**Background**

Police and army bomb disposal teams need a tracked robot with an arm to deal with suspect objects while their people stay behind cover. It works in streets, stairwells and vehicles, is driven by radio, and travels in the team's van.

**Goals**

- Climb and descend stairs of up to 45° with 250 mm treads, and drive at 1.5 m/s on the flat.
- Hold 2 kg at 1.8 m from the arm's base, and 6 kg at 1.5 m straight ahead. Lift a 35 kg case briefly by its handle, within 0.4 m of the arm's base.
- Grip objects up to 140 mm wide, and also work 100 mm deep in a gap 40 mm square, both on one sortie with nobody near the robot.
- Sideways free play at the fingertips of no more than 10 mm at full reach.
- Show the operator the way ahead, the way behind and the work itself.
- Hold its load and its place if power or radio fails.

**Constraints**

- 50 robots a year. This is a premium product: performance and repair in the field come before price.
- No more than 50 kg, ready to run, so that two people can lift it.
- No wider than 650 mm in use. The van's locker is 950 × 650 × 650 mm.
- Three hours of mixed work on a charge, from 25.2 V lithium packs that are changed in the field and charged outside the robot.
- IP66: rain, mud and hosing down.
- Nothing on the arm that can snag on a door handle or a wire.
- The maker is a small robot builder with its own assembly, electronics bench, machining and printing. Regular suppliers do sheet metal, castings, plastics, rubber, gears, heat treatment, plating and circuit boards.

The designer's answer:

**Getting up the stairs**

Treads of 250 mm at 45° put the stair noses 354 mm apart. To rest on two noses at all times, the robot needs more than 708 mm of track on the stairs. A plain hull that long would measure about 890 mm over its wheels and cleats, and would have nothing to lift its nose onto the first step. I choose a 630 mm wheelbase with a flipper on each side of the front axle, 245 mm to its tip wheel. Stretched out, that gives 875 mm of support. Folded, the chassis is 808 mm long. A rigid hull with the same 875 mm would be 1,053 mm, too long for the locker.

I take the robot at 56 kg, which is my estimate, plus 6 kg in the claw. On 45° it pulls back with 62 × 9.81 × 0.707 = 430 N. On a belt pitch radius of 76.4 mm that is 16.4 N·m a side. Each track has a 600 W planetary gearmotor rated at 22 N·m, and its 250 rpm gives 2.0 m/s.

The two track motors lie end to end across the hull, 2 × 146 = 292 mm in 312 mm of inside width. Tracks and flippers go outside that, and the width over the last screw heads is 579 mm.

Both flippers sit on one shaft. The whole robot standing on their tips needs 56 × 9.81 × 0.245 = 135 N·m. A 70 N·m gearmotor through a 17:34 spur pair gives 140 N·m less the loss in the mesh, so 135 N·m is its rating. A friction clutch in the gear slips at 200 N·m, so a fall onto the flippers puts no more than 100 N·m on the gearbox.

**An arm without slack**

The links are 650, 695 and 645 mm, 1,990 mm in all. The large claw's pads stand 314 mm beyond the wrist, so 6 kg can hang 1,659 mm from the shoulder. I estimate 5.3 kg for the first link with elbow and camera boom, 3.1 kg for the second link and 5 kg for the hand, and put each link at its outer joint and the hand at the wrist:

- Shoulder: 100 + 34 + 41 + 66 = 241 N·m, against 260 rated.
- Elbow: 61 + 21 + 34 = 116 N·m, against 120 rated.
- Wrist: 60 N × 0.314 m = 19 N·m from the load, against 43 rated.

The choice is between planetary gearmotors and strain wave sets. One degree of play, common in a planetary box, is 35 mm at the end of this arm. So all three joints get a 160:1 strain wave set, with a frameless motor, a spring-applied brake and a crossed roller bearing on the same axis. The shoulder's motor gives 2.4 × 160 = 384 N·m before losses, and its reducer takes 281 N·m mean and 484 peak.

The flexspline's eight M5 screws would slip on bare metal: 8 × 7.5 kN × 0.15 × 20 mm = 180 N·m, against a 370 N·m peak. A diamond-coated shim with a friction of 0.45 raises that to 540 N·m.

The turret is a bronze wheel of 50 teeth on a shimmed worm. It is flat enough to hang under the deck, and its 0.17 mm of backlash at 50 mm radius is 6.7 mm at the fingertips. The turret's 60 × 90 bearing takes the 241 N·m as about 2 × 241 / 0.075 = 6.4 kN, against a rating of 24.3 kN.

The first tube is 48 × 4 mm drawn 6061. At 241 N·m it sees about 51 MPa across its screw holes.

Nothing may snag, so one power and one data cable run inside the tubes and through a 10 mm bore in each joint. At the turret, ±180° in torsion cable good for 360° a metre would need half a metre of free run, and the hull is 117 mm deep there. A capsule slip ring in the turret's shaft replaces that run.

**Two grips on one link**

One gripper can't do both jobs. Fingers stout enough for the large claw are 44 mm thick when shut, too much for a 40 mm gap. Changing tools on the robot would add a coupling and a rack to a machine that is already heavy. I put a claw at each end of the third link, and the wrist turns over to swap them.

The large claw's jaws move on parallel links and open to 163 mm. The small claw's fingers stay within 34 × 34 mm for their last 123 mm. Worms drive both pairs of jaws, so they hold without current unless they are shaken. The price is a hand 988 mm from tip to tip.

Seven cameras look ahead from nose and deck, behind, along each claw and out from a boom on the elbow. The boom comes off by one thumb screw.

**Making and servicing fifty a year**

At this volume I avoid casting tools. The side frames are milled from 12 mm 6061 plate, because bearing seats, sealing grooves and screw faces need machining anyway. A 2.5 mm 5052 skin, laser-cut and rolled, is sealed into grooves in both frames. Three bulkheads and a nose beam tie them together.

Joint housings are milled 6061. Link hubs, wrist body and claw links are 7075. Rotor shafts, worms and spur gears are turned steel, and the gears are hobbed, hardened and ground. The spoked wheels are turned and milled from cast nylon, the flippers' tip wheels from acetal. Only the rubber earns moulds: the belts are pressed and cured over bought aramid cord sleeves. The battery cradle and the turret's cable guard are sintered PA12. Motors, reducers, bearings, seals and throated worm wheels are bought.

The side frames get their electronics first, then close round skin and bulkheads, and the tray drops in from above. Each track drive enters from outside as one cartridge of motor, shaft, bearings and seal. Its axle is 2 mm off centre, so turning the housing to other screw holes moves it by up to 4 mm for belt tension. Each arm joint is built on the bench, and the finished arm comes in with the front deck. Packs lift out under their own hatch.

**Check against the brief**

- Stairs of 45°: 16.4 of 22 N·m, or 20.5 if the belts lose a fifth, a guess to be measured before torque counts as met. Balance with the arm laid uphill has to be worked out. Grip on worn or wet noses is to be tested. The raised flipper tops out at 390 mm, so tall single steps need a trial too.
- Speed: met, 2.0 m/s. On long descents the braking resistors take 200 W for good, which holds it to about 0.65 m/s at 45°, if belts and gears lose some 30% of the power themselves.
- 2 kg at 1.8 m: met ahead on the flippers. The small claw reaches 1.98 m, at 180 of 260 N·m in the shoulder and 81 of 120 in the elbow. About the flippers' tips, 5.3 × 0.36 + 8.1 × 1.06 + 2 × 1.69 = 13.9 kg·m stands against some 42.6 × 0.56 = 23.9, with the hull's centre taken at mid-wheelbase. Missed to the side: about the track's edge, arm and load pull 5.3 × 0.23 + 8.1 × 0.93 + 2 × 1.57 = 11.9 kg·m against 42.6 × 0.23 = 9.8. I'd ask the buyer whether the robot may turn to face such work. 6 kg at 1.5 m: joint torque met with the straight arm raised by 25°, 218 of 260 N·m at the shoulder and 105 of 120 at the elbow. Tipping is to be tested. I expect 1.7 m ahead on the flippers, but only 0.95 m to the side. The controller reckons the balance from joint angles, shoulder torque and tilt, and stops the arm short of tipping. The shoulder has no torque sensor, so how well its motor's current shows the load through the reducer's friction has to be tried.
- 35 kg at 0.4 m: with the elbow above the shoulder and the handle 350 mm off the floor, the wrist has to stand 0.62 m out and bend back. The elbow then takes 137 + 50 = 187 N·m, over its rating and under its 229 N·m peak. The wrist takes about 76 N·m, also over its rating and under its 120 N·m peak. The joints meet this as a short lift, which the brakes then hold, with 1.5 × 160 = 240 N·m at the elbow and 160 N·m at the wrist. On the flippers, case and arm pull only 35 × 0.11 + 8.1 × 0.33 = 6.5 kg·m, so the robot stands. The handle has to hang inside the shut claw, as friction from about 150 N of grip wouldn't hold 343 N. That is to be tested.
- Grips: 163 mm wide, met. The small fingers go 123 mm deep, met, but inside a 40 mm gap they can part by only about 11 mm, enough for a wire or a strap.
- Free play: 6.7 mm from the turret's teeth and about 2.6 mm from a small finger's own worm drive. That makes 9.3 mm, close to the limit, so it is to be measured.
- Views: two cameras look ahead, one behind and four at the work. What the arm hides from them has to be checked.
- Holding without power: met at shoulder, elbow and wrist, whose brakes hold 480, 240 and 160 N·m against 241, 116 and 19. Missed at the jaws. The jaws rely on worms with 5 to 6° of lead, which can creep under vibration. Their motors need power-off brakes, and the large claw's slip ring two more ways. Only 3 mm are free behind the large claw's motor and 5 mm behind the small one's, so both claws have to be laid out anew round the longer motors and their leads. The small claw's roll has no brake and relies on its 690:1 gearbox, and the track brakes have to prove themselves on stairs. The brakes of tracks, turret, flippers and the large claw's roll still need a torque specified. All these are to be tested, and so is the shutdown when the radio link is lost.
- Mass: missed, about 56 kg. Hull, tracks and their drives make up about 30 kg of it. Frames, deck, wheels and belts are only about 11 kg of that, so at least 6 kg has to come out of hull, tracks and drives together, and their strength and torque and the robot's balance be worked out again, as a lighter hull tips sooner.
- Width: met, 579 mm.
- Locker: missed. The hand alone is 988 mm long, and I expect 1.0 to 1.1 m for the folded robot with the boom off. The small claw's tube has to come off for stowing, by a clamp without play and a sealed plug; the fold has then to be laid out.
- Three hours: two 12 Ah packs hold 605 Wh, so the average must stay under 200 W. To be tested.
- Packs: met, 25.2 V, charged outside and changed through the hatch, which takes a hex key for its four screws.
- IP66: seals at every shaft and lid, and a port for a leak test. To be tested.
- Nothing to snag: missed while the boom is on, as it stands out from the elbow. Without it, no cable lies outside the arm, but its 44 mm stub stays and has to go too. The zoom camera has to move into a smooth hood on the elbow, and its view be tried there.
- Price: not costed.
- Repair in the field: each track drive comes out as one cartridge. How long repairs take with hand tools is to be tried.

Two weak spots remain. The cables still twist in shoulder, elbow and wrist over short runs, up to ±180° at the wrist, which is harsher than torsion cable is sold for. At 360° a metre the wrist needs half a metre too, so it must get a slip ring or a coil of that length. The elbow needs 0.47 m and the shoulder 0.26 m, which they have only if the twist runs on past the hubs' bends into the link tubes. The first harness then has to be cycled. The turret's 120 N·m peak also turns a fully loaded, stretched arm only on side slopes up to about 30°.

The model that follows doesn't have the jaw brakes, the lighter hull, tracks and drives, the small claw's removable tube, the zoom camera's hood or the wrist's slip ring or coil yet. All of them hold up its release, and so do the trial of the balance reckoning and the buyer's answer on side reach.

design.py (build123d, millimetres) builds the pieces and their assembly, and ends with product, the parts list, where each made piece names the folder of its shop programs. Its other words: bodies: what moves as one, the first standing still; joins: how the copies of a body hold; joints: a tree, each at 0 in the pose drawn; loops: pins that close a linkage; couples: gears, screws, belts and cables; rolls: how it runs on the floor; cables: drawn only; order: each copy with the way it comes from, and how far; show: about six seconds of the product at work; along: threaded on before the wire is fixed; yearly: how many are made in a year; spec: the ratings, loads, sizes and flows of such a product; drives: what moves each axis; tools: tool points with their payload; tolerances: datums, sizes and fits that matter, by piece. Part 1 of 6:

FILE: design.py
"""A tracked bomb disposal robot with two flippers, an eight-joint arm and two claws."""

from collections import defaultdict, namedtuple
from contextlib import contextmanager
from functools import cache
from math import acos, asin, atan2, cos, degrees, hypot, pi, radians, sin, sqrt, tan

from build123d import *


# ---- Screws: ISO 261 pitches, ISO 273 clearance holes, ISO 4762 heads
PITCH = {2: 0.4, 3: 0.5, 4: 0.7, 5: 0.8, 6: 1, 8: 1.25, 12: 1}
TAP_DRILL = {2: 1.6, 3: 2.5, 4: 3.3, 5: 4.2, 6: 5, 8: 6.8, 12: 11}
CLEAR = {2: 2.4, 3: 3.4, 4: 4.5, 5: 5.5, 6: 6.6, 8: 9}
HEAD = {2: 3.8, 3: 5.5, 4: 7, 5: 8.5, 6: 10, 8: 13}
BUTTON = {3: 5.7, 4: 7.6, 5: 9.5, 6: 10.5, 8: 14}
HEX_KEY = {2: 1.5, 3: 2.5, 4: 3, 5: 4, 6: 5, 8: 6}
COUNTERBORE = {3: 6, 4: 7.5, 5: 9.5}
SINK = 2.24  # ISO 10642 head, in diameters
LEAD_IN = 0.5
SLIP = 0.04  # off the diameter of a pilot
CUP_PLAY = 0.1  # off the diameter of a stator cup
BOND = 0.2  # off the diameter of a bonded spigot
TUBE_PLAY = 0.3  # off the diameter of a spigot in a tube's bore as drawn
RUN = 0.05  # off the diameter of a pin that turns
GRIP = 0.01  # off the diameter of a ball bearing's seat (M7), and on that of its journal (k5)
SLIDE = 0.02  # play of a bearing ring that is pushed on by hand
END_FLOAT = 0.2  # each way, of a bearing ring that finds its own place
THRUST_PLAY = 0.04  # of a worm between its two thrust faces
UNDERCUT = 3  # at the end of a blind keyway, for the tool to run out in
DOWEL_PLACE = 0.02  # position of blind dowel holes, which can't be reamed together
MOTOR_PLAY = 0.02  # off the diameter of a gearmotor's shaft
NIP = 0.1  # left under a flange that clamps a ring, and filled with sealant
FLAT = 0.5  # depth of the flat under a set screw
CORNER = 6.5  # inside corners, for a 12 mm cutter
DECK_GASKET, COVER_GASKET = (3, 2), (2, 1.4)  # closed-cell foam: as cut, and in its rebate
GASKET_PLAY = 0.2
O_RING_CORD, O_RING_GROOVE = 1.5, (1.15, 2)  # depth, width

# ---- Ball bearings (ISO 15): bore, outside, width
BEARINGS = {"6004": (20, 42, 12), "6005": (25, 47, 12), "6702": (15, 21, 4), "6704": (20, 27, 4), "6705": (25, 32, 4),
            "6803": (17, 26, 5), "6803Z": (17, 26, 5), "6805": (25, 37, 7), "6807": (35, 47, 7), "7001": (12, 28, 8)}
PRELOADED = ("6702", "6803Z", "7001")  # those of the joints' rotors and of the turret's worm
CLAW_THRUST, TIP_THRUST = (8, 16, 5), (5, 15, 4)  # thrust bearings
CLAW_WASHER, TIP_WASHER = (8.5, 15, 1), (4.3, 10, 1)  # thrust washers
PLAIN_BUSH, TUBE_BUSH = (8, 10, 6), (12.1, 14, 6)
WAVE_WASHER, WAVE_ROOM = (17.5, 20.6, 0.3, 1.4), 1  # bore, outside, thickness, height
CIRCLIPS = {25: (23.9, 1.2), 35: (33, 1.5)}  # DIN 471: groove, thickness
ROTOR_CLIP = (16.3, 19.8, 1.2)  # SW 17 snap ring: groove, outside, thickness
KEYS = {2: (1.1, 1), 4: (2.5, 1.8), 6: (3.5, 2.8), 8: (4, 3.3)}  # DIN 6885 for each width: depth in the shaft, and in the hub
E_CLIPS = {6: (5, 11, 0.7)}  # DIN 6799 for each pin: groove, outside, thickness

# ---- Belts and wheels. The chassis has its origin on the rear axle, x forward, y to the left
BELT_PITCH = 30
WHEEL_TEETH, TIP_TEETH = 16, 9
PITCH_R, TIP_PITCH_R = (n * BELT_PITCH / (2 * pi) for n in (WHEEL_TEETH, TIP_TEETH))
CORD, CARCASS = 1.4, 5  # pitch line over the inner face
CORD_T, CORD_EDGE = 0.9, 1.5  # the layer of cords on the pitch line, and the rubber beyond it
CLEAT, LUG, NOTCH = (13, 6, 9), (14, 8, 7), (19, 13, 8)  # root width, tip width, height
WHEEL_R, TIP_WHEEL_R = PITCH_R - CORD, TIP_PITCH_R - CORD
TRACK_R = WHEEL_R + CARCASS + CLEAT[2]
TRACK_PITCHES, FLIPPER_PITCHES = 58, 29
WHEELBASE = (TRACK_PITCHES - WHEEL_TEETH) // 2 * BELT_PITCH
FLIPPER_SPAN = 245.2  # for a belt of that length
TRACK_Y, TRACK_W, TRACK_LUG, WHEEL_W = 199, 58, 12, 54
FLIPPER_Y, FLIPPER_W, FLIPPER_LUG, FLIPPER_WHEEL_W = 250, 34, 8, 32
SPOKES, SPOKE_W, SPOKE_SWEEP = 24, 3.6, 6
WINDOW_R, RELIEF_R = 3.2, 1.1  # corners between the spokes
SPOKE_R = (25, 42, 63)  # where the spokes start on the face, where they stand free, and the rim
WHEEL_WEB, WHEEL_RECESS = 16, 78
WHEEL_PCD, WHEEL_SCREW, WHEEL_PILOT = 62, 4.8, 3.8
WHEEL_FACE = TRACK_Y + WHEEL_W / 2
HUB_FLANGE, DRIVE_HUB, IDLER_HUB = 74, 38, 46
DRIVE_FLANGE_T, IDLER_FLANGE_T, WHEEL_SEAT = 6, 8, 10

# ---- Hull
HULL_IN, FRAME_T = 156, 12
FRAME_OUT = HULL_IN + FRAME_T
DECK, KEEL, KEEL_X = 47, -66, (70, 560)
TAIL, TAIL_R = (0, -6), 47
NOSE, NOSE_R = (WHEELBASE, -2), 51
FRAME_RIM = 6
BOW = NOSE[0] + NOSE_R + FRAME_RIM
SKIN, GROOVE_DEPTH, GROOVE_PLAY = 2.5, 3, 0.5
FLOOR = TAIL[1] - TAIL_R + SKIN
BELLY_RIB, BELLY_RIB_X = (20, 1.5), 504  # square tube, bonded across the skin behind the flipper's gearbox
RIB, POCKET_DEPTH, POCKET_R = 7, (7, 9), 3.5  # depth over the skin's groove, and above it
REAR_RIBS, REAR_ROWS = (104, 169, 234, 298), (-53, -24, 11, 44)
FIN_RIBS, FIN_ROWS = (298, 364), (-52, -39, -25, -11, 9, 24, 43)
FRONT_RIBS, FRONT_ROWS = (386, 417, 474, 508), (-53, -35, 9, 44)
TEST_PORT, TEST_BOSS = (401.5, 25), (10, 7)  # for the hull's leak test, shut by a screw on sealant; its boss and the wall there
FRAME_SEAM, INNER_POCKETS = 370, [(58, 97, -39, 35), (516, 584, -39, 34)]  # the second in the right frame only
BULKHEAD_X, BULKHEAD_T = (48, 280, 380), 16
BULKHEAD_SCREWS = (34, 20, 6, -8, -22, -36)
BULKHEAD_WEB, BULKHEAD_END, BULKHEAD_RIM, STERN_RIM = 3, 16, 5, 12
CABLE_WINDOW, LIGHT_WINDOW = (-22, 22, -16, 36), (-132, -36, -32, 27)
BEAM_X, BEAM_Z, BEAM_SCREWS = 664, 32, (670, 681)
END_REBATE, CROSS_STRIP, END_SCREWS = 5, 10, (-110, 0, 110)
GASKET_Z, LID_Y, LID_GAP, LID_THREAD = DECK - DECK_GASKET[1], 162.5, 1, 7.5
REAR_LID_T, HUMP_X, HUMP_Z, REAR_LID_SCREWS = 4, (180, 215), 62, (52, *REAR_RIBS[:3])
HATCH_Z, HATCH_SCREWS = 60, (REAR_RIBS[3], 366)
FRONT_DECK_Z, DECK_SCREWS, DECK_LUGS, DECK_LUG = 64, (*FRONT_RIBS[:3], 537, 600, 650), (441, 537), (40, 7)
DECK_SKIN, DECK_RIB, DECK_BOSS = 3, 8, 58
PANEL_Y, TETHER_X, SWITCH_X, STOP_X, PANEL_HOLE = -100, 80, 114, 150, 16
RAIL_X, RAIL_W, RAIL_T, RAIL_SCREWS = (87, 545), 46, 12, (-210, -70, 70, 210)
RUNNER_W, RUNNER_T = 26, 8.5
POST_X, POST_SCREWS, POST_W, POST_FOOT, POST_HEAD, POST_TRAVEL = 298, (20, 32), 22, 6, 16, 30
ROLLER_D, ROLLER_W, ROLLER_BORE, ROLLER_AXLE = 30, 29.6, 8.2, (8, 30)
ROLLER_Z = WHEEL_R - ROLLER_D / 2
TAIL_BLOCK_Y, TAIL_BLOCK_W, TAIL_BLOCK_X, TAIL_BLOCK_Z, TAIL_SCREW_Y = (-120, 0, 120), 40, -66, (-10, 28), 14
MAST_X, STUD, STUD_L = -55, 12, 12
COAX_HOLE, TAIL_GROMMET, BOOM_GROMMET, POD_GROMMET = 10, (6, 4, SKIN), (5, 2.5, 1.5), (7, 4, 3)  # hole, bore, panel
WHIP_LEAN = 6.5
NOSE_CAMERA, DECK_CAMERA = (60, 17), (650, -138)
CAMERA_D, CAMERA_L, CUBE_CAMERA = 20, 28, 26
MAST, WHIP = ((14, 178), (9, 355)), ((11, 108), (4.5, 467))  # diameter and top of each length

# ---- Electronics on the tray
TRAY_X, TRAY_POST = (BULKHEAD_X[0] + BULKHEAD_T / 2 + 1, BULKHEAD_X[1] - BULKHEAD_T / 2 - 1), (7.1, 8)  # shank, length
TRAY_W, TRAY_Z, TRAY_T, TRAY_TOP, TRAY_HOLES = 256, TAIL[1] - TAIL_R + TRAY_POST[1], 2, -26, (184, 244)
UNITS = {"Computer": ((106, 64), (80, 100, 34)), "Video encoder": ((106, -28), (80, 56, 22)),
         "Radio": ((211, 86), (90, 56, 22)), "Contactor": ((238, -85), (44, 44, 46)), "Turret drive": ((184, -84), (44, 56, 22)),
         "Shunt regulator": ((112, -100), (76, 36, 30)), "Inclinometer": ((106, -69), (44, 22, 16))}  # middle, size
UNIT_INSET, STANDOFF = 6, 8
BOARD_T = 1.6
POWER_BOARD, POWER_HOLES, POWER_AT, TRACK_FUSES = (106, 104), (98, 96), (209, 0), [(-14, -30), (-14, 30)]
CLAW_BOARD, CLAW_HOLES = (44, 58), (36, 50)
SERVO, SERVO_HOLES, TRACK_SERVO_AT, FLIPPER_SERVO_AT = (88, 76, 24), (75, 64), (170.5, -2), (92.5, -2)
RESISTOR, RESISTOR_HOLES, RESISTOR_FOOT, RESISTOR_AT = (47.5, 65, 24), (37, 35), 3.5, (243.5, -6.5)  # on a side frame, over two of its ribs
PACK, PACK_GAP, CRADLE_T, CRADLE_RIM = (80, 138, 100), 30, 2.5, 26
PACK_LEAD_IN, PACK_WELL, PACK_HANDLE = 3, (60, 90, 24), (16, 6)  # the well for the fingers, and the bar over it
PACK_PLAY, CRADLE_PLAY = 0.4, (0.4, 1)  # each side: of a pack in the cradle, and of the cradle in its bay
PACK_X, PACK_PLUG, PACK_PLUG_Y = (BULKHEAD_X[1] + BULKHEAD_X[2]) / 2, (24, 28, 14), 18

# ---- Gearmotors
Motor = namedtuple("Motor", "d gear can length pilot pcd m holes shaft reach key")
TRACK_MOTOR = Motor(68, 56, 66, 146, 42, 59, 5, (45, 135, 225, 315), 12, 24, 4)
FLIPPER_MOTOR = Motor(63, 85, 57, 195, 36, 50, 5, (45, 135, 225, 315), 19, 34, 6)
TURRET_MOTOR = Motor(32, 40, 30, 108, 18, 26, 3, (45, 135, 225, 315), 6, 20, 2)
ROLL_MOTOR = Motor(28, 40, 27, 80, 13, 22, 3, (0, 90, 270), 8, 24, 2)
JAW_MOTOR = Motor(28, 40, 27, 76, 13, 22, 3, (0, 180), 6, 24, 2)
TIP_ROLL_MOTOR = Motor(22, 36, 21.5, 72, 12, 17, 2, (0, 120, 240), 6, 20, 2)
TIP_JAW_MOTOR = Motor(22, 36, 21.5, 72, 12, 17, 2, (90, 210, 330), 4, 17, 0)
MOTOR_PILOT, MOTOR_COLLAR = 1.5, 1

# ---- Rear axle, measured outward from the side frame's outer face
DRIVE_SPIGOT, DRIVE_HOUSING, HOUSING_FLANGE_T = 74, (68, 50, 35), 6  # flange, body, length
DRIVE_RIM, DRIVE_PCD, DRIVE_O_RING = (92, 3), 84, -4
DRIVE_THROW = 2  # the axle lies so far over the middle of its housing
DRIVE_SHAFT_END, DRIVE_SHAFT_IN, DRIVE_KEY = 20, MOTOR_PILOT - FRAME_T + 0.1, (6, 6, 20)
DRIVE_BEARINGS, DRIVE_SEAL = (DRIVE_SHAFT_IN, 16), (25, 35, 7)
HUB_AT = WHEEL_FACE - WHEEL_WEB - DRIVE_FLANGE_T - FRAME_OUT
DRIVE_KEY_AT = HUB_AT + 10.5
AXLE_WASHER = (30, 4)

# ---- Front axle, measured from the middle
FLIPPER_SHAFT, FLIPPER_JOURNAL, FLIPPER_HOLE = 28, 25, 38
FRONT_SPIGOT, FRONT_HOUSING, FRONT_PCD, FRONT_SEAL = (53, 2), (76, 54, 17.5), 64, (25, 40, 7)
IDLER_Y = (188, 252)
SQUARE, SQUARE_Y, PLATE_HUB, FLIPPER_WASHER = 18, 255, 40, (24, 5)
PLATE_Y, PLATE_T, PLATE_WEB, PLATE_POCKET = 272, 8, 3, [(90, 24, 6.5), (140, 16, 40), (222, 16, 6.5)]
PLATE_EDGE = [(-37, 16, 22), (-20, 40, 30), (20, 49, 50), (135, 26, 150), (282, 27, 14), (294, 0, 42)]
TIP_BEARINGS, TIP_THROW, TIP_FLATS = (235, 261), 2.5, 17
TIP_HUB, TIP_HUB_GRIP, TIP_FLANGE, TIP_RECESS, TIP_PCD = 32, 0.08, (54, 3), (55, 7), 43
FLIPPER_MODULE, FLIPPER_TEETH, PINION_TEETH = 2.5, 34, 17
GEAR_Y, PINION_Y, GEAR_BORE, PINION_ANGLE = (128, 146), (126, 148), 40, 193.1
PINION_BODY, PINION_SHOULDER = 33, 28.5
FLIPPER_CENTRES = FLIPPER_MODULE * (FLIPPER_TEETH + PINION_TEETH) / 2
LIMITER_Y, LIMITER_KEY, LIMITER_KEY_AT, LIMITER_SCREW_AT = (102, 153), (8, 7, 32), 134, 107
BRACKET_Y, BRACKET_SCREWS = (114, 122), [(-42, -19), (-42, 35), (-2, 39)]  # screws from the motor's axis
BRACKET_DOWELS, FLIPPER_DOWEL, FLIPPER_DOWEL_IN = [(-42, -6), (-15, 39)], (6, 20), 8  # they take the drive's reaction into the frame
FLIPPER_RING, READER, READER_HOLES = (44, 8), (18, 28, 8), (13, 10)

# ---- Turret, heights from the axles
TURRET_X, TURRET_BEARING, TURRET_SEAL = 588, (60, 90, 13), (70, 80, 5)
TURRET_RETAINER, TURRET_RETAINER_PCD = (114, 7), 100
TURRET_PCD, TURRET_BORE, TURRET_PILOT, TURRET_RING = 46, 22.5, 30, (74, 8)
Worm = namedtuple("Worm", "module d length teeth width bore rim")
TURRET_WORM, TURRET_WORM_Z, TURRET_WEB, TURRET_WHEEL_PILOT = Worm(2, 22, 32, 50, 14, 32, 106), 30, 8, 3
WORM_POST, WORM_BACK, WORM_SIDE, WORM_PLATE_T, WORM_PLATE_HOLES, WORM_SCREWS = (32, 40), (-28, -15), 18, 4, 28, (-22, 0, 22)
WORM_DOWELS, WORM_DOWEL, WORM_DOWEL_IN = (-33, 33), (6, 40), 9
WORM_SHIM = (22, 27.8)  # behind the far bearing's outer ring; the pack is picked by depth gauge, to take out the worm's end play
CAPSULE, CAPSULE_FLANGE, CAPSULE_PCD = (22, 36), (31, 2), 27  # the slip ring in the turret's shaft: diameter and length, with its flange
SPINDLE, SPINDLE_FLATS, SPINDLE_MOUTH = (10, 6), 7, (4, 2)  # where it stands out of the slip ring; width and depth of its leads' outlet
SPINDLE_PLAY = (1, 0.4, 1)  # each side, in the guard's slot: along its flats, across them, and endwise
GUARD, GUARD_WALL, GUARD_Z, GUARD_BEND = (13.6, 8.6, 3.5), 1.5, 16, 11.5  # the duct for the arm's cables: width, height, corner
GUARD_CUP, GUARD_LEGS, GUARD_LEG, GUARD_SEAT, GUARD_PAD = (18, 8), (12, -63), 11, 42, 70  # the cup round the spindle: diameter, height
GUARD_TONGUE, GUARD_TIE_Y, CABLE_TIE = (8, 2.4, -81), -76, (2.5, 1)  # width, thickness, end
ARM_CABLE, CABLE_OFF = 3.6, 2

# ---- Strain wave joints: z along the axis from the circular spline's seat, the output toward -z
Drive = namedtuple("Drive", "name spline width pcd m spline_screw head cup boss bore boss_pcd boss_m boss_z boss_head dowel size bearing bearing_z seal barrel ring_pcd "
                            "stator gap rotor_bore stack winding lead_r cup_z brake")
LARGE_OUTPUT = dict(size="Large", bearing=(50, 80, 13), seal=(58, 68, 5), barrel=96, ring_pcd=88)
SHOULDER_DRIVE = Drive("Shoulder", spline=110, width=14, pcd=100, m=5, spline_screw=30, head=22, cup=81.3, boss=52, bore=26, boss_pcd=40, boss_m=5, boss_z=(-23.8, -17), boss_head=-49.5,
                       dowel=(5, 30), bearing_z=-32, stator=85, gap=61.8, rotor_bore=51, stack=(22.5, 45.5), winding=5.5, lead_r=33.5, cup_z=(51.5, 59), brake=(70, 13), **LARGE_OUTPUT)
ELBOW_DRIVE = Drive("Elbow", spline=85, width=10, pcd=75, m=4, spline_screw=40, head=33, cup=63.5, boss=42, bore=20, boss_pcd=32, boss_m=5, boss_z=(-21.5, -16.5), boss_head=-44,
                    dowel=(4, 24), bearing_z=-24.5, stator=64, gap=42, rotor_bore=26, stack=(18.5, 36.5), winding=4, lead_r=26, cup_z=(41, 47.5), brake=(50, 13), **LARGE_OUTPUT)
WRIST_DRIVE = Drive("Wrist", spline=70, width=7.5, pcd=62, m=3, spline_screw=40, head=34, cup=50.8, boss=36, bore=16, boss_pcd=28, boss_m=4, boss_z=(-21.5, -16.5), boss_head=-39,
                    dowel=(3, 20), bearing_z=-24.5, stator=50, gap=35, rotor_bore=26, stack=(16, 30), winding=4, lead_r=21, cup_z=(34.5, 41), brake=(50, 10),
                    size="Small", bearing=(40, 65, 10), seal=(48, 56, 5), barrel=82, ring_pcd=73.5)
RETAINER_T, HUB_PILOT, CLAMP_TOP, CLAMP_PILOT = 6, 1.7, -8.5, -19
DOWEL_ROOM = 0.2  # on the diameter of a flexspline's dowel holes: its pilot centres it, and the dowels only clock it
FRICTION_SHIM_T, FRICTION_SHIM_IN = 0.15, 10  # as clamped; its bore is so much under the screws' circle
ROTOR_SHAFT, ROTOR_BORE, ROTOR_SEAT, GENERATOR_HUB, CARRIER_HUB = 17, 13, 26, 12, 12
ROTOR_COLLAR, ROTOR_OVER = (28, 1.5), 1  # behind the magnets, and how far these stand over the stack
ROTOR_SEAL, SEAL_HUB, SEAL_RIM = (20, 28, 4), 32, 3  # the rim of the seal's plate is so much wider than the stator
SEAL_PLATE_Z = (0.5, 2, 5.5)  # its underside, web and hub, over the circular spline
BRAKE_PCD, BRAKE_BORE, SPACER, LEAD_HOLE = 42, 24, 6, 4.5
JOINT_BOARD, JOINT_BOARD_HOLE, LEAD_ANGLE, BOARD_NOTCH = 62, 14, 30, (26, 10)  # where a notch begins, and its width
CABLE_TUBE, CABLE_TUBE_STOCK, TUBE_FOOT = (12, 1), (13, 1.5), CLAMP_PILOT + 1
CABLE_BUSH = (17, 1.5, 19.5)  # collar, its thickness, length
CODE_DISC, READ_AT, READER_CHIP, AIR_GAP = 30, 11.25, 0.9, 0.4  # nonius discs, and the chips that read them
ROTOR_DISC, OUTPUT_DISC, BRAKE_HUB = 3.5, (1.6, 18, 1), 22.6  # height; thickness, hub, cap
ROTOR_SHIM, OUTPUT_SHIM, SHIM_T = (17, 24), (10, 12), 0.7  # each pack is picked by depth gauge, to give its disc the air gap within 0.05
TUBE_OVER, BACK_OVER, COVER_OVER = 6.8, 2, 20  # cable tube, housing and cover, over the board's underside
COVER_T, COVER_LIP = 2.5, 5

# ---- Arm
SHOULDER_Z = 142
LINK_1, LINK_2, LINK_3, ELBOW_OFFSET = 650, 695, 645, 24
TUBE_1, TUBE_2, TUBE_3, BOOM_TUBE = (48, 4), (45, 2.5), (40, 2.5), (32, 2)  # outside, wall
SPIGOT_BORE, SPIGOT_L = 28, 40
HUB_T, HUB_R, HUB_LINK_OVER, HUB_COLLAR, HUB_REACH = 13.5, 40, 11.5, 26, 70
HUB_CHANNEL, HUB_COVER, HUB_COVER_T = 11, 68, 2
HUB_COVER_SCREWS = [(0, -29.5), (-29.5, 0), (29.5, 0), (-10.5, 62), (10.5, 62)]
TURRET_DISC, FOOT_W, BAND_FOOT_W, TURRET_AXIS = (-70, -55), 34, 40, -28.5  # in the shoulder's frame
BAND_D, BAND_Z, MOTOR_BARREL = 116, (-13, 17), 91  # round the reducer, behind the motor
FOOT_CABLE_Y, FOOT_CABLE_HOLE, DUCT, SHOULDER_CAVITY, SHOULDER_REBATE = -62, 9.5, (10, -66.5), 72, 3.5
CAP_R, CAP_STEP, FOOT_SCREW = 34, 21.5, (23.5, -60)
SHOULDER_COVER_R, ELBOW_COVER_R, WRIST_COVER_R = 42.3, 47.5, 38.2
ELBOW_D, ELBOW_STEP, ELBOW_REACH, WRIST_REACH, ELBOW_LINK_Z, WRIST_LINK_Z = 104, -5, 72, 62, 39.5, 33
BOOM_ANGLE, BOOM_OFFSET, BOOM_Z, BOOM_ROOT, BOOM_END = 62, 36, 48.5, 58, 366
BOOM_SOCKET, BOOM_PLUG, PLUG_HOLDER = (14, 16, 18, 2), (12, 20, 8, 8), 12  # body and length, then flange or nose
THUMB_SCREW = (4, 8, 16, 9.5)  # DIN 464: thread, length, head, height
BOOM_STUB_L, THUMB_THREAD, BOOM_WAY = 44, 7, (8, 2.5)  # its hole is blind, midway along the stub, where the cable way lies so far off centre
BOOM_SPIGOT_L, BOOM_HEAD, BOOM_EAR, BOOM_PIVOT, ZOOM_CAMERA = 30, (44, 40, 56), (7, 15), 87, (36, 33, 46)
BOOM_SLOT = (53, 20, 6, 4)  # across the head's side: height, centres, width, depth

# ---- Wrist body: z along the third link, y toward the wrist drive
WRIST_AXIS = 17
BODY_X, BODY_Y, BODY_Z, BODY_R, LID_T = 29, (-27, 32), (-81, 74), 3, 3
CAVITY_X, CAVITY_Z, CAVITY_FLOOR, GEAR_WELL, GEAR_WELL_Z = (-26, 22), (-42, 62), 23, 26, -25
LID_SCREWS, LID_REBATE = [(x, z) for x in (-17, 17) for z in (-50, 69.5)], (-46, 65.5)
LID_PANEL = (12, 2, 58, 5, 0.8)  # sunk in the lid: half its width, from, to, corner, depth
CAP_SCREWS = [(x, y) for x in (-22.5, 22.5) for y in (-21, 24)]
FRONT_CAP_Z, SOCKET_Z, SOCKET_COLLAR, TUBE_3_SPIGOT_L = -97, 86, (44, 95), 35
ROLL_BEARINGS, ROLL_SEAL = (-81, -51), (38, 48, 5)
ROLL_TEETH, ROLL_PINION_TEETH, ROLL_GEAR_Z, ROLL_HUB_Z = 48, 24, (-38, -30), -23  # module 1
ROLL_HUB, ROLL_BORE = 43, 35.02
ROLL_X = (ROLL_TEETH + ROLL_PINION_TEETH) / 2
EAR_Z, EAR_X, EAR_SCREW, MOTOR_WINDOW = (-26.5, -20.5), (24, 48, 52), 18.5, 15
PINION_PLAY, PINION_BLOCK, PINION_BLOCK_SCREW = 0.2, (44, 14.5, -47.5), (11, -44.3)  # its outer face, half width and low end
SLEEVE_D, SLEEVE_BORE, SLEEVE_END, JAW_MOTOR_Z, PALM_SCREW_Z = 35, 29, -19, -103, -113
SLEEVE_HEAD, SLEEVE_HEAD_Z, TANG_Z = 54, (-108, -98), -118
CAMERA_POD, CAMERA_POD_Z, CAMERA_POD_SLOPE, CAMERA_POD_W = -64, (-91, -7), (-46, -35), 22
CAMERA_POD_SCREWS = [(-16, -62), (16, -62)]
WRIST_CAMERA, CAMERA_EAR, CAMERA_LEAD_Z = (-46, 41), (14, 54, -47), -54  # beside the plane of the jaws; half width, outer face, top
MOTOR_POD, MOTOR_POD_Z, MOTOR_POD_SLOPE, MOTOR_POD_W = 72, (-51, 64), (58, 49), 26
MOTOR_POD_SCREWS, POD_WINDOW = [(y, z) for y in (-21, 21) for z in (-45.5, 44)], (42, 64, -31, 31)
WRIST_BOARD_AT, WRIST_STANDOFF, SLIP_RING_SCREW = (-2, 26), 20, (-16, -11)

# ---- Large claw, in the wrist body's frame
CLAW_WORM = Worm(1.5, 16, 26, 23, 12, 6, 37.8)
CLAW_PIVOT_Z, CLAW_CRANK, CLAW_LINK = -138, (25.5, 6), (-17.3, -115)  # inner to outer pivot; pivot to knuckle
LINK_W, LINK_T, LINK_BOSS, INNER_BOW, OUTER_BOW, LINK_FORK = 14, 20, 14.5, 16, 21, 25
PALM_GAP, PALM_T, PALM_SCREW, NOSE_Z, NOSE_W, NOSE_SCREW = 21, 4, 19, (-168, -157), 14, 9
FINGER_X, FINGER_Z, FINGER_W, PAD_T = (6, 22), (-326, -268), 28, 6
CLAW_PIN, CLAW_DOWEL, CLAW_DOWEL_R = 6, 4, 10.5
JAW_RANGE = 42

# ---- Small claw, in the wrist body's frame
TIP_BLOCK, TIP_BLOCK_Z, TIP_NOTCH, TIP_COVER_T, TIP_CAMERA_X = (50, 21), (432, 441, 477), 20, 2, 35
TIP_COVER_SCREWS = [(x, y) for x in (-43, 43) for y in (-14, 14)]
CARTRIDGE, CARTRIDGE_Z, CARTRIDGE_BOSS, TIP_SCREW_Z = 35.5, (370, 374, 465), 38, 404
TIP_ROLL_BEARINGS, TIP_SEAL, TIP_SLEEVE_Z = (392, 454), (25, 32, 4), (376.5, 399, 476)  # its stub, the floor of its bore, its mouth
SNAP_RING = (30, 33, 1.2)  # bore, groove, thickness
PALM_DOGS, PALM_DOG_Z, PALM_DOG_HOLE = 30.6, 471, 3.1  # over the two screws
TIP_PALM, TIP_PALM_Z, TIP_SLOT = (15, 28), (466, 483, 520), 10.5
TIP_WORM, TIP_PIVOT_Z, TIP_SET_SCREW_Z, TIP_NOSE_Z = Worm(1.5, 15, 15, 17, 12, 6, 30), 499, 486.6, 511
TIP_PIN, TIP_EAR, TIP_EAR_TAPER = 6, 10, 36
TIP_DOWEL, TIP_DOWEL_R, TIP_DOWEL_HOLE = (3, 20), 6.5, 2.98  # the finger is reamed under size, to keep them
TIP_FINGER_W, TIP_FINGER_Y, TIP_JOG, TIP_SLOTS = 17, (10, 17), (586, 603), (526, 581, 8, 7)  # slots: from, to, off centre, width
BOOT_Z, BOOT_T, BOOT_WALL, BOOT_DRAFT = (603, WRIST_AXIS + LINK_3), 10, 2, 0.6
TIP_JAW_RANGE = 18

# ---- Pose
TILT, SHOULDER_ANGLE, ELBOW_ANGLE, WRIST_ANGLE = 5.2, -6, 1.2, 47.4

UP, DOWN = (Align.CENTER, Align.CENTER, Align.MIN), (Align.CENTER, Align.CENTER, Align.MAX)
CUT = Mode.SUBTRACT
X, Y, Z = Vector(1, 0, 0), Vector(0, 1, 0), Vector(0, 0, 1)
CENTRE = [(0, 0)]


# ================================================================ Sketches and features

def polar(r, angle):
    return r * cos(radians(angle)), r * sin(radians(angle))


def bolt_circle(pcd, count, start=0):
    return [polar(pcd / 2, start + 360 * k / count) for k in range(count)]


def corners(size, middle=(0, 0)):
    return [(middle[0] + a * size[0] / 2, middle[1] + b * size[1] / 2) for a in (-1, 1) for b in (-1, 1)]


def motor_holes(motor, middle=(0, 0)):
    return [(middle[0] + u, middle[1] + v) for u, v in (polar(motor.pcd / 2, a) for a in motor.holes)]


def touch(point, r, side):
    """Where a line from the point touches the circle of radius r about the origin."""
    return polar(r, degrees(atan2(point[1], point[0]) + side * acos(r / hypot(*point))))


def on(way, level, points):
    """Places on the face at that level that looks along way. The points are (y, z), (x, z) or (x, y)."""
    k = [abs(c) for c in way].index(1)
    return [Plane(origin=(*p[:k], level, *p[k:]), z_dir=way).location for p in points]


def section(*points):
    """A half section (r, z) to revolve about Z; a third number chamfers that corner."""
    path = []
    for k, (r, z, *size) in enumerate(points):
        here = Vector(r, z)
        beside = [Vector(*points[(k + step) % len(points)][:2]) for step in (-1, 1)]
        path += [here + (other - here).normalized() * size[0] for other in beside] if size else [here]
    with BuildSketch(Plane.XZ) as half:
        Polygon(*path, align=None)
    return half.sketch


def outline(*points):
    """A polygon (u, v); a third number rounds that corner."""
    bends = []
    for k, (u, v, *radius) in enumerate(points):
        here, r = Vector(u, v), sum(radius)
        back, ahead = ((Vector(*points[(k + step) % len(points)][:2]) - here).normalized() for step in (-1, 1))
        half = radians(back.get_angle(ahead)) / 2
        bends.append([here + back * r / tan(half), here + (back + ahead).normalized() * r * (1 / sin(half) - 1), here + ahead * r / tan(half)] if r else [here])
    with BuildSketch() as shape:
        with BuildLine():
            for bend, following in zip(bends, bends[1:] + bends[:1]):
                if len(bend) == 3:
                    ThreePointArc(*bend)
                Line(bend[-1], following[0])
        make_face()
    return shape.sketch


def blended(radius, first, second, *near):
    """Two sketches as one, with the inside corners next to those points rounded."""
    with BuildSketch() as shape:
        add(first)
        add(second)
        fillet([shape.vertices().sort_by_distance((u, v, 0))[0] for u, v in near], radius)
    return shape.sketch


def rectangle(u0, u1, v0, v1, radius=0):
    with BuildSketch() as shape:
        with Locations(((u0 + u1) / 2, (v0 + v1) / 2)):
            RectangleRounded(abs(u1 - u0), abs(v1 - v0), radius) if radius else Rectangle(abs(u1 - u0), abs(v1 - v0))
    return shape.sketch


def discs(d, *points):
    with BuildSketch() as shape:
        with Locations(*(points or [(0, 0)])):
            Circle(d / 2)
    return shape.sketch


def slot(start, end, width):
    run = Vector(*end) - Vector(*start)
    with BuildSketch() as shape:
        with Locations(Vector(*start) + run / 2):
            SlotCenterToCenter(run.length, width, rotation=degrees(atan2(run.Y, run.X)))
    return shape.sketch


def prism(sketch, axis, start, end, mode=Mode.ADD):
    """Extrudes a sketch along X, Y or Z; it is drawn in (y, z), (x, z) or (x, y)."""
    plane = Plane.YZ if axis is X else Plane.XZ if axis is Y else Plane.XY
    extrude(Pos(axis * min(start, end)) * (plane * sketch), amount=abs(end - start), dir=axis, mode=mode)


def drilled(places, d, depth):
    with Locations(*places):
        Cylinder(d / 2, depth, align=DOWN, mode=CUT)


def tapped(places, m, depth, through=False):
    drilled(places, m, depth)
    if not through:
        drilled(places, TAP_DRILL[m], depth + 2.5 * PITCH[m])


def counterbored(places, m, depth, seat):
    drilled(places, CLEAR[m], depth)
    drilled(places, COUNTERBORE[m], seat)


def countersunk(places, m, depth):
    drilled(places, CLEAR[m], depth)
    with Locations(*places):
        Cone(m / 2, SINK * m / 2, (SINK - 1) * m / 2, align=DOWN, mode=CUT)


def bored(places, d, depth):
    """A seat with its lead-in."""
    drilled(places, d, depth)
    with Locations(*places):
        Cone(d / 2, d / 2 + LEAD_IN, LEAD_IN, align=DOWN, mode=CUT)


def spigot(place, d, length):
    """A round stub with its lead-in, standing on the place."""
    stub = section((0, 0), (d / 2, 0), (d / 2, length, LEAD_IN), (0, length))
    revolve(place * stub, Axis(place.position, (place * Pos(Z)).position - place.position))


def key_slot(key, d, at):
    """DIN 6885 seat in a shaft of diameter d, on its +X side."""
    prism(slot((0, at - (key[2] - key[0]) / 2), (0, at + (key[2] - key[0]) / 2), key[0]), X, key_floor(key, d), d / 2, CUT)


def key_floor(key, d):
    return d / 2 - KEYS[key[0]][0]


def keyway_top(width, bore):
    return bore / 2 + KEYS[width][1]


def keyway(width, bore, start, end):
    prism(rectangle(0, keyway_top(width, bore), -width / 2, width / 2), Z, start, end, CUT)


def motor_socket(motor, mouth, way, off_face):
    """The blind bore, keyway and undercut for a gearmotor's shaft. Their mouth looks along way, that far off the gearmotor's face."""
    depth = motor.reach - off_face
    end = mouth - way * depth
    drilled(on(Z * way, mouth, CENTRE), motor.shaft, depth + UNDERCUT + 1)
    keyway(motor.key, motor.shaft, mouth, end)
    revolve(ring_section(motor.shaft, round(2 * hypot(keyway_top(motor.key, motor.shaft), motor.key / 2) + 1), end, end - way * UNDERCUT), Axis.Z, mode=CUT)


def ring_section(bore, outside, start, end):
    return section((bore / 2, start), (outside / 2, start), (outside / 2, end), (bore / 2, end))


def fits(size):
    """Journal, seat and width for a ball bearing that is pressed in."""
    bore, outside, width = BEARINGS[size]
    return bore + GRIP, outside - GRIP, width


def o_ring_groove(bore, z):
    """The corners of the groove in a spigot for that bore, in a section that runs toward +z."""
    (depth, width), r = O_RING_GROOVE, (bore - SLIP) / 2
    return [(r, z - width / 2), (bore / 2 - depth, z - width / 2), (bore / 2 - depth, z + width / 2), (r, z + width / 2)]


def clip_groove(z, r):
    """The corners of a rotor shaft's snap ring groove, in a section that runs toward +z."""
    groove, _, thickness = ROTOR_CLIP
    return [(r, z), (groove / 2, z), (groove / 2, z + thickness + 0.1), (r, z + thickness + 0.1)]


def circlip_groove(d, z, fit=GRIP):
    """The corners of a DIN 471 groove in a journal, in a section that runs toward +z."""
    (groove, width), r = CIRCLIPS[d], (d + fit) / 2
    return [(r, z), (groove / 2, z), (groove / 2, z + width + 0.1), (r, z + width + 0.1)]


# ---- Gears: 20 degree involute teeth, one of them on +X
def backlash(module):
    return 0.05 + 0.06 * module


def gear_outline(module, teeth):
    pressure, pitch = radians(20), module * teeth / 2
    base, tip, root = pitch * cos(pressure), pitch + module, pitch - 1.25 * module
    involute = lambda a: tan(a) - a
    half = lambda r: degrees((pi * module / 2 - backlash(module)) / (2 * pitch) + involute(pressure) - involute(acos(min(base / r, 1))))
    radii = [max(base, root) + (tip - max(base, root)) * t for t in (0, 0.1, 0.3, 0.6, 1)]
    edges = []
    for k in range(teeth):
        at, step = 360 * k / teeth, 360 / teeth
        for side in (-1, 1):
            edges.append(Edge.make_spline([Vector(polar(r, at + side * half(r))) for r in radii]))
            if base > root:
                edges.append(Edge.make_line(polar(root, at + side * half(base)), polar(base, at + side * half(base))))
        edges.append(Edge.make_three_point_arc(polar(tip, at - half(tip)), polar(tip, at), polar(tip, at + half(tip))))
        edges.append(Edge.make_three_point_arc(polar(root, at + half(root)), polar(root, at + step / 2), polar(root, at + step - half(root))))
    with BuildSketch() as gear:
        add(Face(Wire(edges)))
    return gear.sketch


def lead_angle(worm):
    return degrees(asin(worm.module / worm.d))


def worm_lead(worm):
    return pi * worm.module / cos(radians(lead_angle(worm)))


def wheel_radius(worm):
    return worm_lead(worm) * worm.teeth / (2 * pi)


def worm_centres(worm):
    return worm.d / 2 + wheel_radius(worm)


def groove_width(worm, height):
    """Width of the thread's groove at that height over the pitch line."""
    return worm_lead(worm) / 2 + 2 * height * tan(radians(20))


def swept_angle(worm, radius, z, side):
    """How far the worm's thread sweeps round its wheel on that side of a gap, at that radius and that far off the middle."""
    pitch, angles = wheel_radius(worm), []
    for height in (worm.module * (1.25 - k / 16) for k in range(41)):
        near = sqrt(max((worm.d / 2 + height) ** 2 - z ** 2, 0))
        x = worm_centres(worm) - near
        if x <= radius:
            flank = side * worm_lead(worm) * atan2(z, near) / (2 * pi) + (groove_width(worm, -height) + backlash(worm.module)) / 2
            y = sqrt(radius ** 2 - x ** 2)
            angles.append(flank / pitch + abs(atan2(y, x) - y / pitch))
    return side * degrees(max(angles))


def worm_teeth(worm):
    """A throated rim, centred on z = 0, whose flanks wrap round the worm."""
    outside, half, sections = worm.rim / 2, worm.width / 2, []
    for z in (half * k for k in (-1.05, -0.5, 0, 0.5, 1.05)):
        root = worm_centres(worm) - sqrt((worm.d / 2 + 1.25 * worm.module) ** 2 - z ** 2) + 0.01
        radii = [root + (outside + 0.3 - root) * t for t in (0, 0.1, 0.3, 0.6, 1)]
        left, right = ([Vector(*polar(r, 180 / worm.teeth + swept_angle(worm, r, z, side)), z) for r in radii] for side in (-1, 1))
        sections.append(Wire([Edge.make_spline(left), Edge.make_line(left[-1], right[-1]), Edge.make_spline(right[::-1]), Edge.make_line(right[0], left[0])]))
    with BuildPart() as rim:
        Cylinder(outside, worm.width)
        Torus(worm_centres(worm), worm.d / 2 - worm.module, mode=CUT)
        with PolarLocations(0, worm.teeth):
            add(Solid.make_loft(sections), mode=CUT)
    return rim.part


def worm_thread(worm):
    """Cuts a right-hand thread about z = 0, where its groove lies on +X."""
    lead, r = worm_lead(worm), worm.d / 2
    low, high = -1.25 * worm.module, 1.2 * worm.module
    groove = section(*[(r + h, side * groove_width(worm, h) / 2) for h, side in ((low, -1), (high, -1), (high, 1), (low, 1))])
    turn = Solid.sweep(groove.face(), Wire([Edge.make_helix(lead, lead, r)]), is_frenet=True)
    turns = int(worm.length / 2 / lead + 1.5)
    for k in range(-turns, turns):
        add(Pos(0, 0, k * lead) * turn, mode=CUT)


CLAW_PIVOT = (worm_centres(CLAW_WORM), CLAW_PIVOT_Z)
CLAW_OUTER = (CLAW_PIVOT[0] + CLAW_CRANK[0], CLAW_PIVOT_Z + CLAW_CRANK[1])
CLAW_KNUCKLES = [(x + CLAW_LINK[0], z + CLAW_LINK[1]) for x, z in (CLAW_PIVOT, CLAW_OUTER)]
TIP_PIVOT_Y = worm_centres(TIP_WORM)
TURRET_WORM_X = TURRET_X - worm_centres(TURRET_WORM)
PINION_AT = (WHEELBASE + polar(FLIPPER_CENTRES, PINION_ANGLE)[0], polar(FLIPPER_CENTRES, PINION_ANGLE)[1])


# ---- Belts: the large wheel at the origin, the other along +x
def belt_teeth(far_r, span, phase):
    """Place (x, y, outward angle) of each cleat on the pitch line, the first on the large wheel at that angle."""
    slant = asin((PITCH_R - far_r) / span)
    near_arc, straight, far_arc = PITCH_R * (pi + 2 * slant), span * cos(slant), far_r * (pi - 2 * slant)
    length, lower, upper = near_arc + far_arc + 2 * straight, 270 + degrees(slant), 90 - degrees(slant)
    count, teeth = round(length / BELT_PITCH), []
    for k in range(count):
        s = (radians(phase - upper) * PITCH_R + k * length / count) % length
        if s < near_arc:
            x, r, angle, run = 0, PITCH_R, upper + degrees(s / PITCH_R), 0
        elif s < near_arc + straight:
            x, r, angle, run = 0, PITCH_R, lower, s - near_arc
        elif s < near_arc + straight + far_arc:
            x, r, angle, run = span, far_r, lower + degrees((s - near_arc - straight) / far_r), 0
        else:
            x, r, angle, run = span, far_r, upper, s - near_arc - straight - far_arc
        (u, v), (du, dv) = polar(r, angle), polar(run, angle + 90)
        teeth.append((x + u + du, v + dv, angle))
    return teeth


def flipper_droop():
    """The flippers' angle below level at which a cleat of the tip stands on the floor."""
    droop, height = 21, TRACK_R + WHEELBASE * sin(radians(TILT))
    for _ in range(12):
        tips = [Rot(0, 0, -droop) * Pos(x, y) * Rot(0, 0, a) * Pos(TRACK_R - PITCH_R, side * CLEAT[1] / 2)
                for x, y, a in belt_teeth(TIP_PITCH_R, FLIPPER_SPAN, 270 + droop - 360 / WHEEL_TEETH) for side in (-1, 1)]
        droop += degrees((height + min(t.position.Y for t in tips)) / FLIPPER_SPAN)
    return droop


DROOP = flipper_droop()
TRACK_PHASE, FLIPPER_PHASE = 270 - TILT, 270 + DROOP - 360 / WHEEL_TEETH
TIP_PHASE = max(belt_teeth(TIP_PITCH_R, FLIPPER_SPAN, FLIPPER_PHASE))[2]

# ================================================================ Tracks and flippers

def belt_loop(far_r, span, grow):
    """The area inside the belt, out to grow beyond its pitch line."""
    angle = 90 - degrees(asin((PITCH_R - far_r) / span))
    (x0, y0), (x1, y1) = polar(PITCH_R + grow, angle), polar(far_r + grow, angle)
    with BuildSketch() as loop:
        with BuildLine():
            ThreePointArc((x0, y0), (-PITCH_R - grow, 0), (x0, -y0))
            Line((x0, -y0), (span + x1, -y1))
            ThreePointArc((span + x1, -y1), (span + far_r + grow, 0), (span + x1, y1))
            Line((span + x1, y1), (x0, y0))
        make_face()
    return loop.sketch


def tooth(size, start, way, sunk=1):
    """A cleat or lug that rises along x from start, sunk a little into what carries it."""
    root, tip, height = size
    foot = root / 2 + sunk * (root - tip) / 2 / height
    return outline((start - way * sunk, -foot), (start + way * height, -tip / 2), (start + way * height, tip / 2), (start - way * sunk, foot))


def belt(far_r, span, phase, width, lug):
    places = lambda ahead: [Location((x, y), a) for x, y, a in belt_teeth(far_r, span, phase + ahead)]
    with BuildPart() as part:
        with BuildSketch() as band:
            add(belt_loop(far_r, span, CARCASS - CORD))
            add(belt_loop(far_r, span, -CORD), mode=CUT)
            with Locations(*places(0)):
                add(tooth(CLEAT, CARCASS - CORD, 1))
        extrude(amount=width / 2, both=True)
        for side, ahead in ((1, 0), (-1, 180 / WHEEL_TEETH)):  # the two rows of lugs are half a pitch apart, to leave the mould
            with BuildSketch(mode=Mode.PRIVATE) as lugs:
                with Locations(*places(ahead)):
                    add(tooth(LUG, -CORD, -1))
            prism(lugs.sketch, Z, side * width / 2, side * (width / 2 - lug))
        add(cords(far_r, span, width), mode=CUT)
    return part.part


def cords(far_r, span, width):
    """Wound endless, to the belt's pitch length; the mould holds the layer by one edge."""
    with BuildPart() as layer:
        prism(belt_loop(far_r, span, CORD_T / 2) - belt_loop(far_r, span, -CORD_T / 2), Z, -width / 2, width / 2 - CORD_EDGE)
    return layer.part


@cache
def make_track_cords():
    return cords(PITCH_R, WHEELBASE, TRACK_W)


@cache
def make_flipper_cords():
    return cords(TIP_PITCH_R, FLIPPER_SPAN, FLIPPER_W)


@cache
def make_track_belt():
    return belt(PITCH_R, WHEELBASE, TRACK_PHASE, TRACK_W, TRACK_LUG)


@cache
def make_flipper_belt():
    return belt(TIP_PITCH_R, FLIPPER_SPAN, FLIPPER_PHASE, FLIPPER_W, FLIPPER_LUG)


def wheel_notches(r, teeth, width, depth):
    """Pockets for the belt's lugs in both edges of the rim."""
    root, tip, height = NOTCH
    notch = outline((r + height, -(2 * root - tip) / 2), (r + height, (2 * root - tip) / 2), (r - height, tip / 2, 3.5), (r - height, -tip / 2, 3.5))
    with BuildSketch(mode=Mode.PRIVATE) as ring:
        with PolarLocations(0, teeth):
            add(notch)
    prism(Rot(0, 0, 180 / teeth) * ring.sketch, Z, 0, depth, CUT)
    prism(ring.sketch, Z, width - depth, width, CUT)


def between_spokes(inner, outer, corner):
    sweep = lambda r: SPOKE_SWEEP * (r - WHEEL_PCD / 2) / (SPOKE_R[2] - SPOKE_R[0])
    half = lambda r: 180 / SPOKES - degrees(SPOKE_W / 2 / r)
    window = outline(*[(*polar(r, sweep(r) + side * half(r)), corner) for r, side in ((inner, -1), (outer, -1), (outer, 1), (inner, 1))])
    with BuildSketch() as windows:
        with PolarLocations(0, SPOKES):
            add(window)
    return windows.sketch


def spoked_wheel(width, notch, bore):
    """From its inboard face, z = 0."""
    with BuildPart() as wheel:
        revolve(section((bore / 2 + 0.1, 0, LEAD_IN), (WHEEL_R, 0), (WHEEL_R, width), (bore / 2 + 0.1, width, LEAD_IN)), Axis.Z)
        wheel_notches(WHEEL_R, WHEEL_TEETH, width, notch)
        prism(between_spokes(*SPOKE_R[1:], WINDOW_R), Z, 0, width, CUT)
    return wheel.part


TRACK_NOTCH = TRACK_LUG - (TRACK_W - WHEEL_W) / 2 + 0.5
FLIPPER_NOTCH = FLIPPER_LUG - (FLIPPER_W - FLIPPER_WHEEL_W) / 2 + 0.5
WHEEL_HOLES = bolt_circle(WHEEL_PCD, 4)


@cache
def make_drive_wheel():
    with BuildPart() as wheel:
        add(spoked_wheel(WHEEL_W, TRACK_NOTCH, DRIVE_HUB))
        prism(between_spokes(SPOKE_R[0] + 1, SPOKE_R[1] + 5, RELIEF_R), Z, WHEEL_W - 2, WHEEL_W, CUT)
        drilled(on(-Z, 0, [(0, 0)]), WHEEL_RECESS, WHEEL_W - WHEEL_WEB)
        drilled(on(-Z, WHEEL_W - WHEEL_WEB, WHEEL_HOLES), WHEEL_PILOT, WHEEL_WEB)
    return wheel.part


@cache
def make_idler_wheel():
    with BuildPart() as wheel:
        add(spoked_wheel(WHEEL_W, TRACK_NOTCH, IDLER_HUB))
        drilled(on(-Z, 0, [(0, 0)]), WHEEL_RECESS, WHEEL_W - WHEEL_WEB)
        drilled(on(Z, WHEEL_W, WHEEL_HOLES), WHEEL_PILOT, WHEEL_WEB)
    return wheel.part


@cache
def make_flipper_wheel():
    with BuildPart() as wheel:
        add(spoked_wheel(FLIPPER_WHEEL_W, FLIPPER_NOTCH, IDLER_HUB))
        drilled(on(Z, FLIPPER_WHEEL_W, WHEEL_HOLES), CLEAR[5], FLIPPER_WHEEL_W)
        drilled(on(Z, FLIPPER_WHEEL_W, WHEEL_HOLES), 10, FLIPPER_WHEEL_W - WHEEL_SEAT)
    return wheel.part


FLIPPER_WHEEL_AT = FLIPPER_Y - FLIPPER_WHEEL_W / 2


TIP_WHEEL_HOLES = bolt_circle(TIP_PCD, 3)


@cache
def make_tip_wheel():
    bore, (recess, depth) = (TIP_HUB - TIP_HUB_GRIP) / 2, TIP_RECESS
    with BuildPart() as wheel:
        revolve(section((bore, depth, LEAD_IN), (recess / 2, depth), (recess / 2, 0), (TIP_WHEEL_R, 0), (TIP_WHEEL_R, FLIPPER_WHEEL_W), (bore, FLIPPER_WHEEL_W)), Axis.Z)
        wheel_notches(TIP_WHEEL_R, TIP_TEETH, FLIPPER_WHEEL_W, FLIPPER_NOTCH)
        drilled(on(-Z, depth, TIP_WHEEL_HOLES), WHEEL_PILOT, 18)
    return wheel.part


@cache
def make_tip_hub():
    """It gives the bearings their seats in metal. From the wheel's inboard face."""
    (_, seat, width), r, (flange, t), face = fits("6803"), TIP_HUB / 2, TIP_FLANGE, TIP_RECESS[1]
    inner, outer = TIP_BEARINGS[0] + width - FLIPPER_WHEEL_AT, TIP_BEARINGS[1] - FLIPPER_WHEEL_AT
    with BuildPart() as hub:
        revolve(section((seat / 2, 0, LEAD_IN), (r, 0), (r, face - t), (flange / 2, face - t), (flange / 2, face), (r, face), (r, FLIPPER_WHEEL_W, LEAD_IN), (seat / 2, FLIPPER_WHEEL_W, LEAD_IN),
                        (seat / 2, outer), (11.5, outer), (11.5, inner), (seat / 2, inner)), Axis.Z)
        drilled(on(Z, face, TIP_WHEEL_HOLES), CLEAR[5], t)
    return hub.part


TIP_COLLAR, TIP_AXLE_HOLE = TIP_BEARINGS[1] + BEARINGS["6803"][2] - TIP_BEARINGS[0], 8.2


@cache
def make_tip_axle():
    """Its hole is off centre: turned by its flats, it lets the flipper belt out or takes it up by 5."""
    r, length = fits("6803")[0] / 2, PLATE_Y - TIP_BEARINGS[0]
    with BuildPart() as axle:
        revolve(section((0, 0), (r, 0, 0.3), (r, TIP_COLLAR), (9.75, TIP_COLLAR), (9.75, length), (0, length)), Axis.Z)
        prism(discs(2 * TIP_FLATS) - rectangle(-TIP_FLATS / 2, TIP_FLATS / 2, -TIP_FLATS, TIP_FLATS), Z, TIP_COLLAR + 1.5, length, CUT)
        drilled(on(Z, length, [(0, TIP_THROW)]), TIP_AXLE_HOLE, length)
    return axle.part


@cache
def make_flipper_plate():
    """Its hub reaches into the flipper's wheel, and seats on the shoulder behind the shaft's square."""
    hub = SQUARE_Y - PLATE_Y
    with BuildPart() as plate:
        prism(outline(*PLATE_EDGE, *[(x, -y, r) for x, y, r in PLATE_EDGE[-2::-1]]), Z, 0, PLATE_T)
        prism(outline(*PLATE_POCKET, *[(x, -y, r) for x, y, r in PLATE_POCKET[::-1]]), Z, 0, PLATE_T - PLATE_WEB, CUT)
        spigot(Rot(180, 0, 0), PLATE_HUB, -hub)
        prism(rectangle(-SQUARE / 2, SQUARE / 2, -SQUARE / 2, SQUARE / 2), Z, hub, PLATE_T, CUT)
        tapped(on(Z, PLATE_T, [(FLIPPER_SPAN, TIP_THROW)]), 8, PLATE_T, through=True)
    return plate.part


@cache
def make_flipper_washer():
    side, thickness = FLIPPER_WASHER
    with BuildPart() as washer:
        prism(rectangle(-side / 2, side / 2, -side / 2, side / 2, 1.5), Z, 0, thickness)
        Hole(CLEAR[8] / 2)
    return washer.part


@cache
def make_axle_washer():
    with BuildPart() as washer:
        Cylinder(AXLE_WASHER[0] / 2, AXLE_WASHER[1], align=UP)
        Hole(CLEAR[6] / 2)
    return washer.part


@cache
def make_drive_hub():
    length, r = DRIVE_FLANGE_T + WHEEL_WEB, DRIVE_SHAFT_END / 2
    with BuildPart() as hub:
        revolve(section((r, 0, LEAD_IN), (HUB_FLANGE / 2, 0), (HUB_FLANGE / 2, DRIVE_FLANGE_T), (DRIVE_HUB / 2, DRIVE_FLANGE_T),
                        (DRIVE_HUB / 2, length, LEAD_IN), (r, length)), Axis.Z)
        drilled(on(-Z, 0, WHEEL_HOLES), CLEAR[5], DRIVE_FLANGE_T)
        keyway(DRIVE_KEY[0], DRIVE_SHAFT_END, 0, length)
    return hub.part


DRIVE_SHAFT_TIP = WHEEL_FACE - FRAME_OUT - 1
DRIVE_SLEEVE_AT = DRIVE_BEARINGS[1] + BEARINGS["6004"][2]


@cache
def make_drive_sleeve():
    """The seal runs on it. The axle's screw clamps hub, sleeve and the bearing's inner ring against the shaft's collar."""
    r, bore = DRIVE_SEAL[0] / 2, DRIVE_SHAFT_END / 2
    with BuildPart() as sleeve:
        revolve(section((bore, DRIVE_SLEEVE_AT, 0.3), (r, DRIVE_SLEEVE_AT, LEAD_IN), (r, HUB_AT), (bore, HUB_AT)), Axis.Z)
    return sleeve.part


@cache
def make_drive_shaft():
    journal, _, width = fits("6004")
    r, end = journal / 2, (DRIVE_SHAFT_END - SLIP) / 2
    with BuildPart() as shaft:
        revolve(section((0, DRIVE_SHAFT_IN), (r, DRIVE_SHAFT_IN, LEAD_IN), (r, DRIVE_BEARINGS[0] + width), (13, DRIVE_BEARINGS[0] + width), (13, DRIVE_BEARINGS[1]), (r, DRIVE_BEARINGS[1]),
                        (r, DRIVE_SLEEVE_AT - LEAD_IN), (end, DRIVE_SLEEVE_AT), (end, DRIVE_SHAFT_TIP, LEAD_IN), (0, DRIVE_SHAFT_TIP)), Axis.Z)
        bored(on(-Z, DRIVE_SHAFT_IN, CENTRE), TRACK_MOTOR.shaft, 1)
        motor_socket(TRACK_MOTOR, DRIVE_SHAFT_IN, -1, FRAME_T + DRIVE_SHAFT_IN)
        for at in (DRIVE_KEY_AT, DRIVE_KEY_AT + DRIVE_KEY[0]):  # the seat runs out at the shaft's end
            key_slot(DRIVE_KEY, DRIVE_SHAFT_END, at)
        tapped(on(Z, DRIVE_SHAFT_TIP, CENTRE), 6, 13)
    return shaft.part


FRONT_HOLES, DRIVE_HOLES = bolt_circle(FRONT_PCD, 4, 45), bolt_circle(DRIVE_PCD, 12, 15)


@cache
def make_drive_housing():
    """About its spigot, from the side frame's outer face. It carries the gearmotor, which comes out with it through the side frame.

    The axle is off centre: turned from screw hole to screw hole, the housing lets the track out or takes it up by 4, and the roller does the rest.
    """
    (_, seat, width), (rim, t), (flange, body, length) = fits("6004"), DRIVE_RIM, DRIVE_HOUSING
    r, axle = (DRIVE_SPIGOT - SLIP) / 2, [(0, DRIVE_THROW)]
    with BuildPart() as housing:
        revolve(section((0, -FRAME_T), (r, -FRAME_T, LEAD_IN), *o_ring_groove(DRIVE_SPIGOT, DRIVE_O_RING), (r, 0), (rim / 2, 0), (rim / 2, t), (0, t)), Axis.Z)
        prism(discs(flange, *axle), Z, t, HOUSING_FLANGE_T)
        prism(discs(body, *axle), Z, HOUSING_FLANGE_T, length)
        bored(on(-Z, -FRAME_T, axle), seat, FRAME_T + DRIVE_BEARINGS[1] + width)
        bored(on(Z, length, axle), DRIVE_SEAL[1], DRIVE_SEAL[2])
        drilled(on(Z, HOUSING_FLANGE_T, motor_holes(TRACK_MOTOR, *axle)), CLEAR[5], HOUSING_FLANGE_T + FRAME_T)
        countersunk(on(Z, t, DRIVE_HOLES), 3, t)
    return housing.part


@cache
def make_flipper_housing():
    """From the side frame's outer face. It slides over its bearing."""
    (_, outside, width), (flange, body, length), (pilot, depth) = BEARINGS["6005"], FRONT_HOUSING, FRONT_SPIGOT
    r, seat, seal, shoulder = (pilot - SLIP) / 2, (outside + SLIDE) / 2, FRONT_SEAL[1] / 2, width - depth + END_FLOAT
    with BuildPart() as housing:
        revolve(section((seat, -depth, LEAD_IN), (r, -depth, LEAD_IN), (r, 0), (flange / 2, 0), (flange / 2, HOUSING_FLANGE_T), (body / 2, HOUSING_FLANGE_T), (body / 2, length, LEAD_IN),
                        (seal, length, LEAD_IN), (seal, shoulder), (seat, shoulder)), Axis.Z)
        drilled(on(Z, HOUSING_FLANGE_T, FRONT_HOLES), CLEAR[5], HOUSING_FLANGE_T)
    return housing.part


@cache
def make_idler_hub():
    _, seat, width = fits("6805")
    length, flange, r = IDLER_Y[1] - IDLER_Y[0], WHEEL_FACE - IDLER_Y[0], IDLER_HUB / 2
    with BuildPart() as hub:
        revolve(section((seat / 2, 0, LEAD_IN), (r, 0, LEAD_IN), (r, flange), (HUB_FLANGE / 2, flange), (HUB_FLANGE / 2, flange + IDLER_FLANGE_T), (r, flange + IDLER_FLANGE_T),
                        (r, length, LEAD_IN), (seat / 2, length, LEAD_IN), (seat / 2, length - width), (17, length - width), (17, width), (seat / 2, width)), Axis.Z)
        drilled(on(Z, flange + IDLER_FLANGE_T, WHEEL_HOLES), CLEAR[5], IDLER_FLANGE_T)
    return hub.part


FLIPPER_SHAFT_END = PLATE_Y + PLATE_T - 0.5
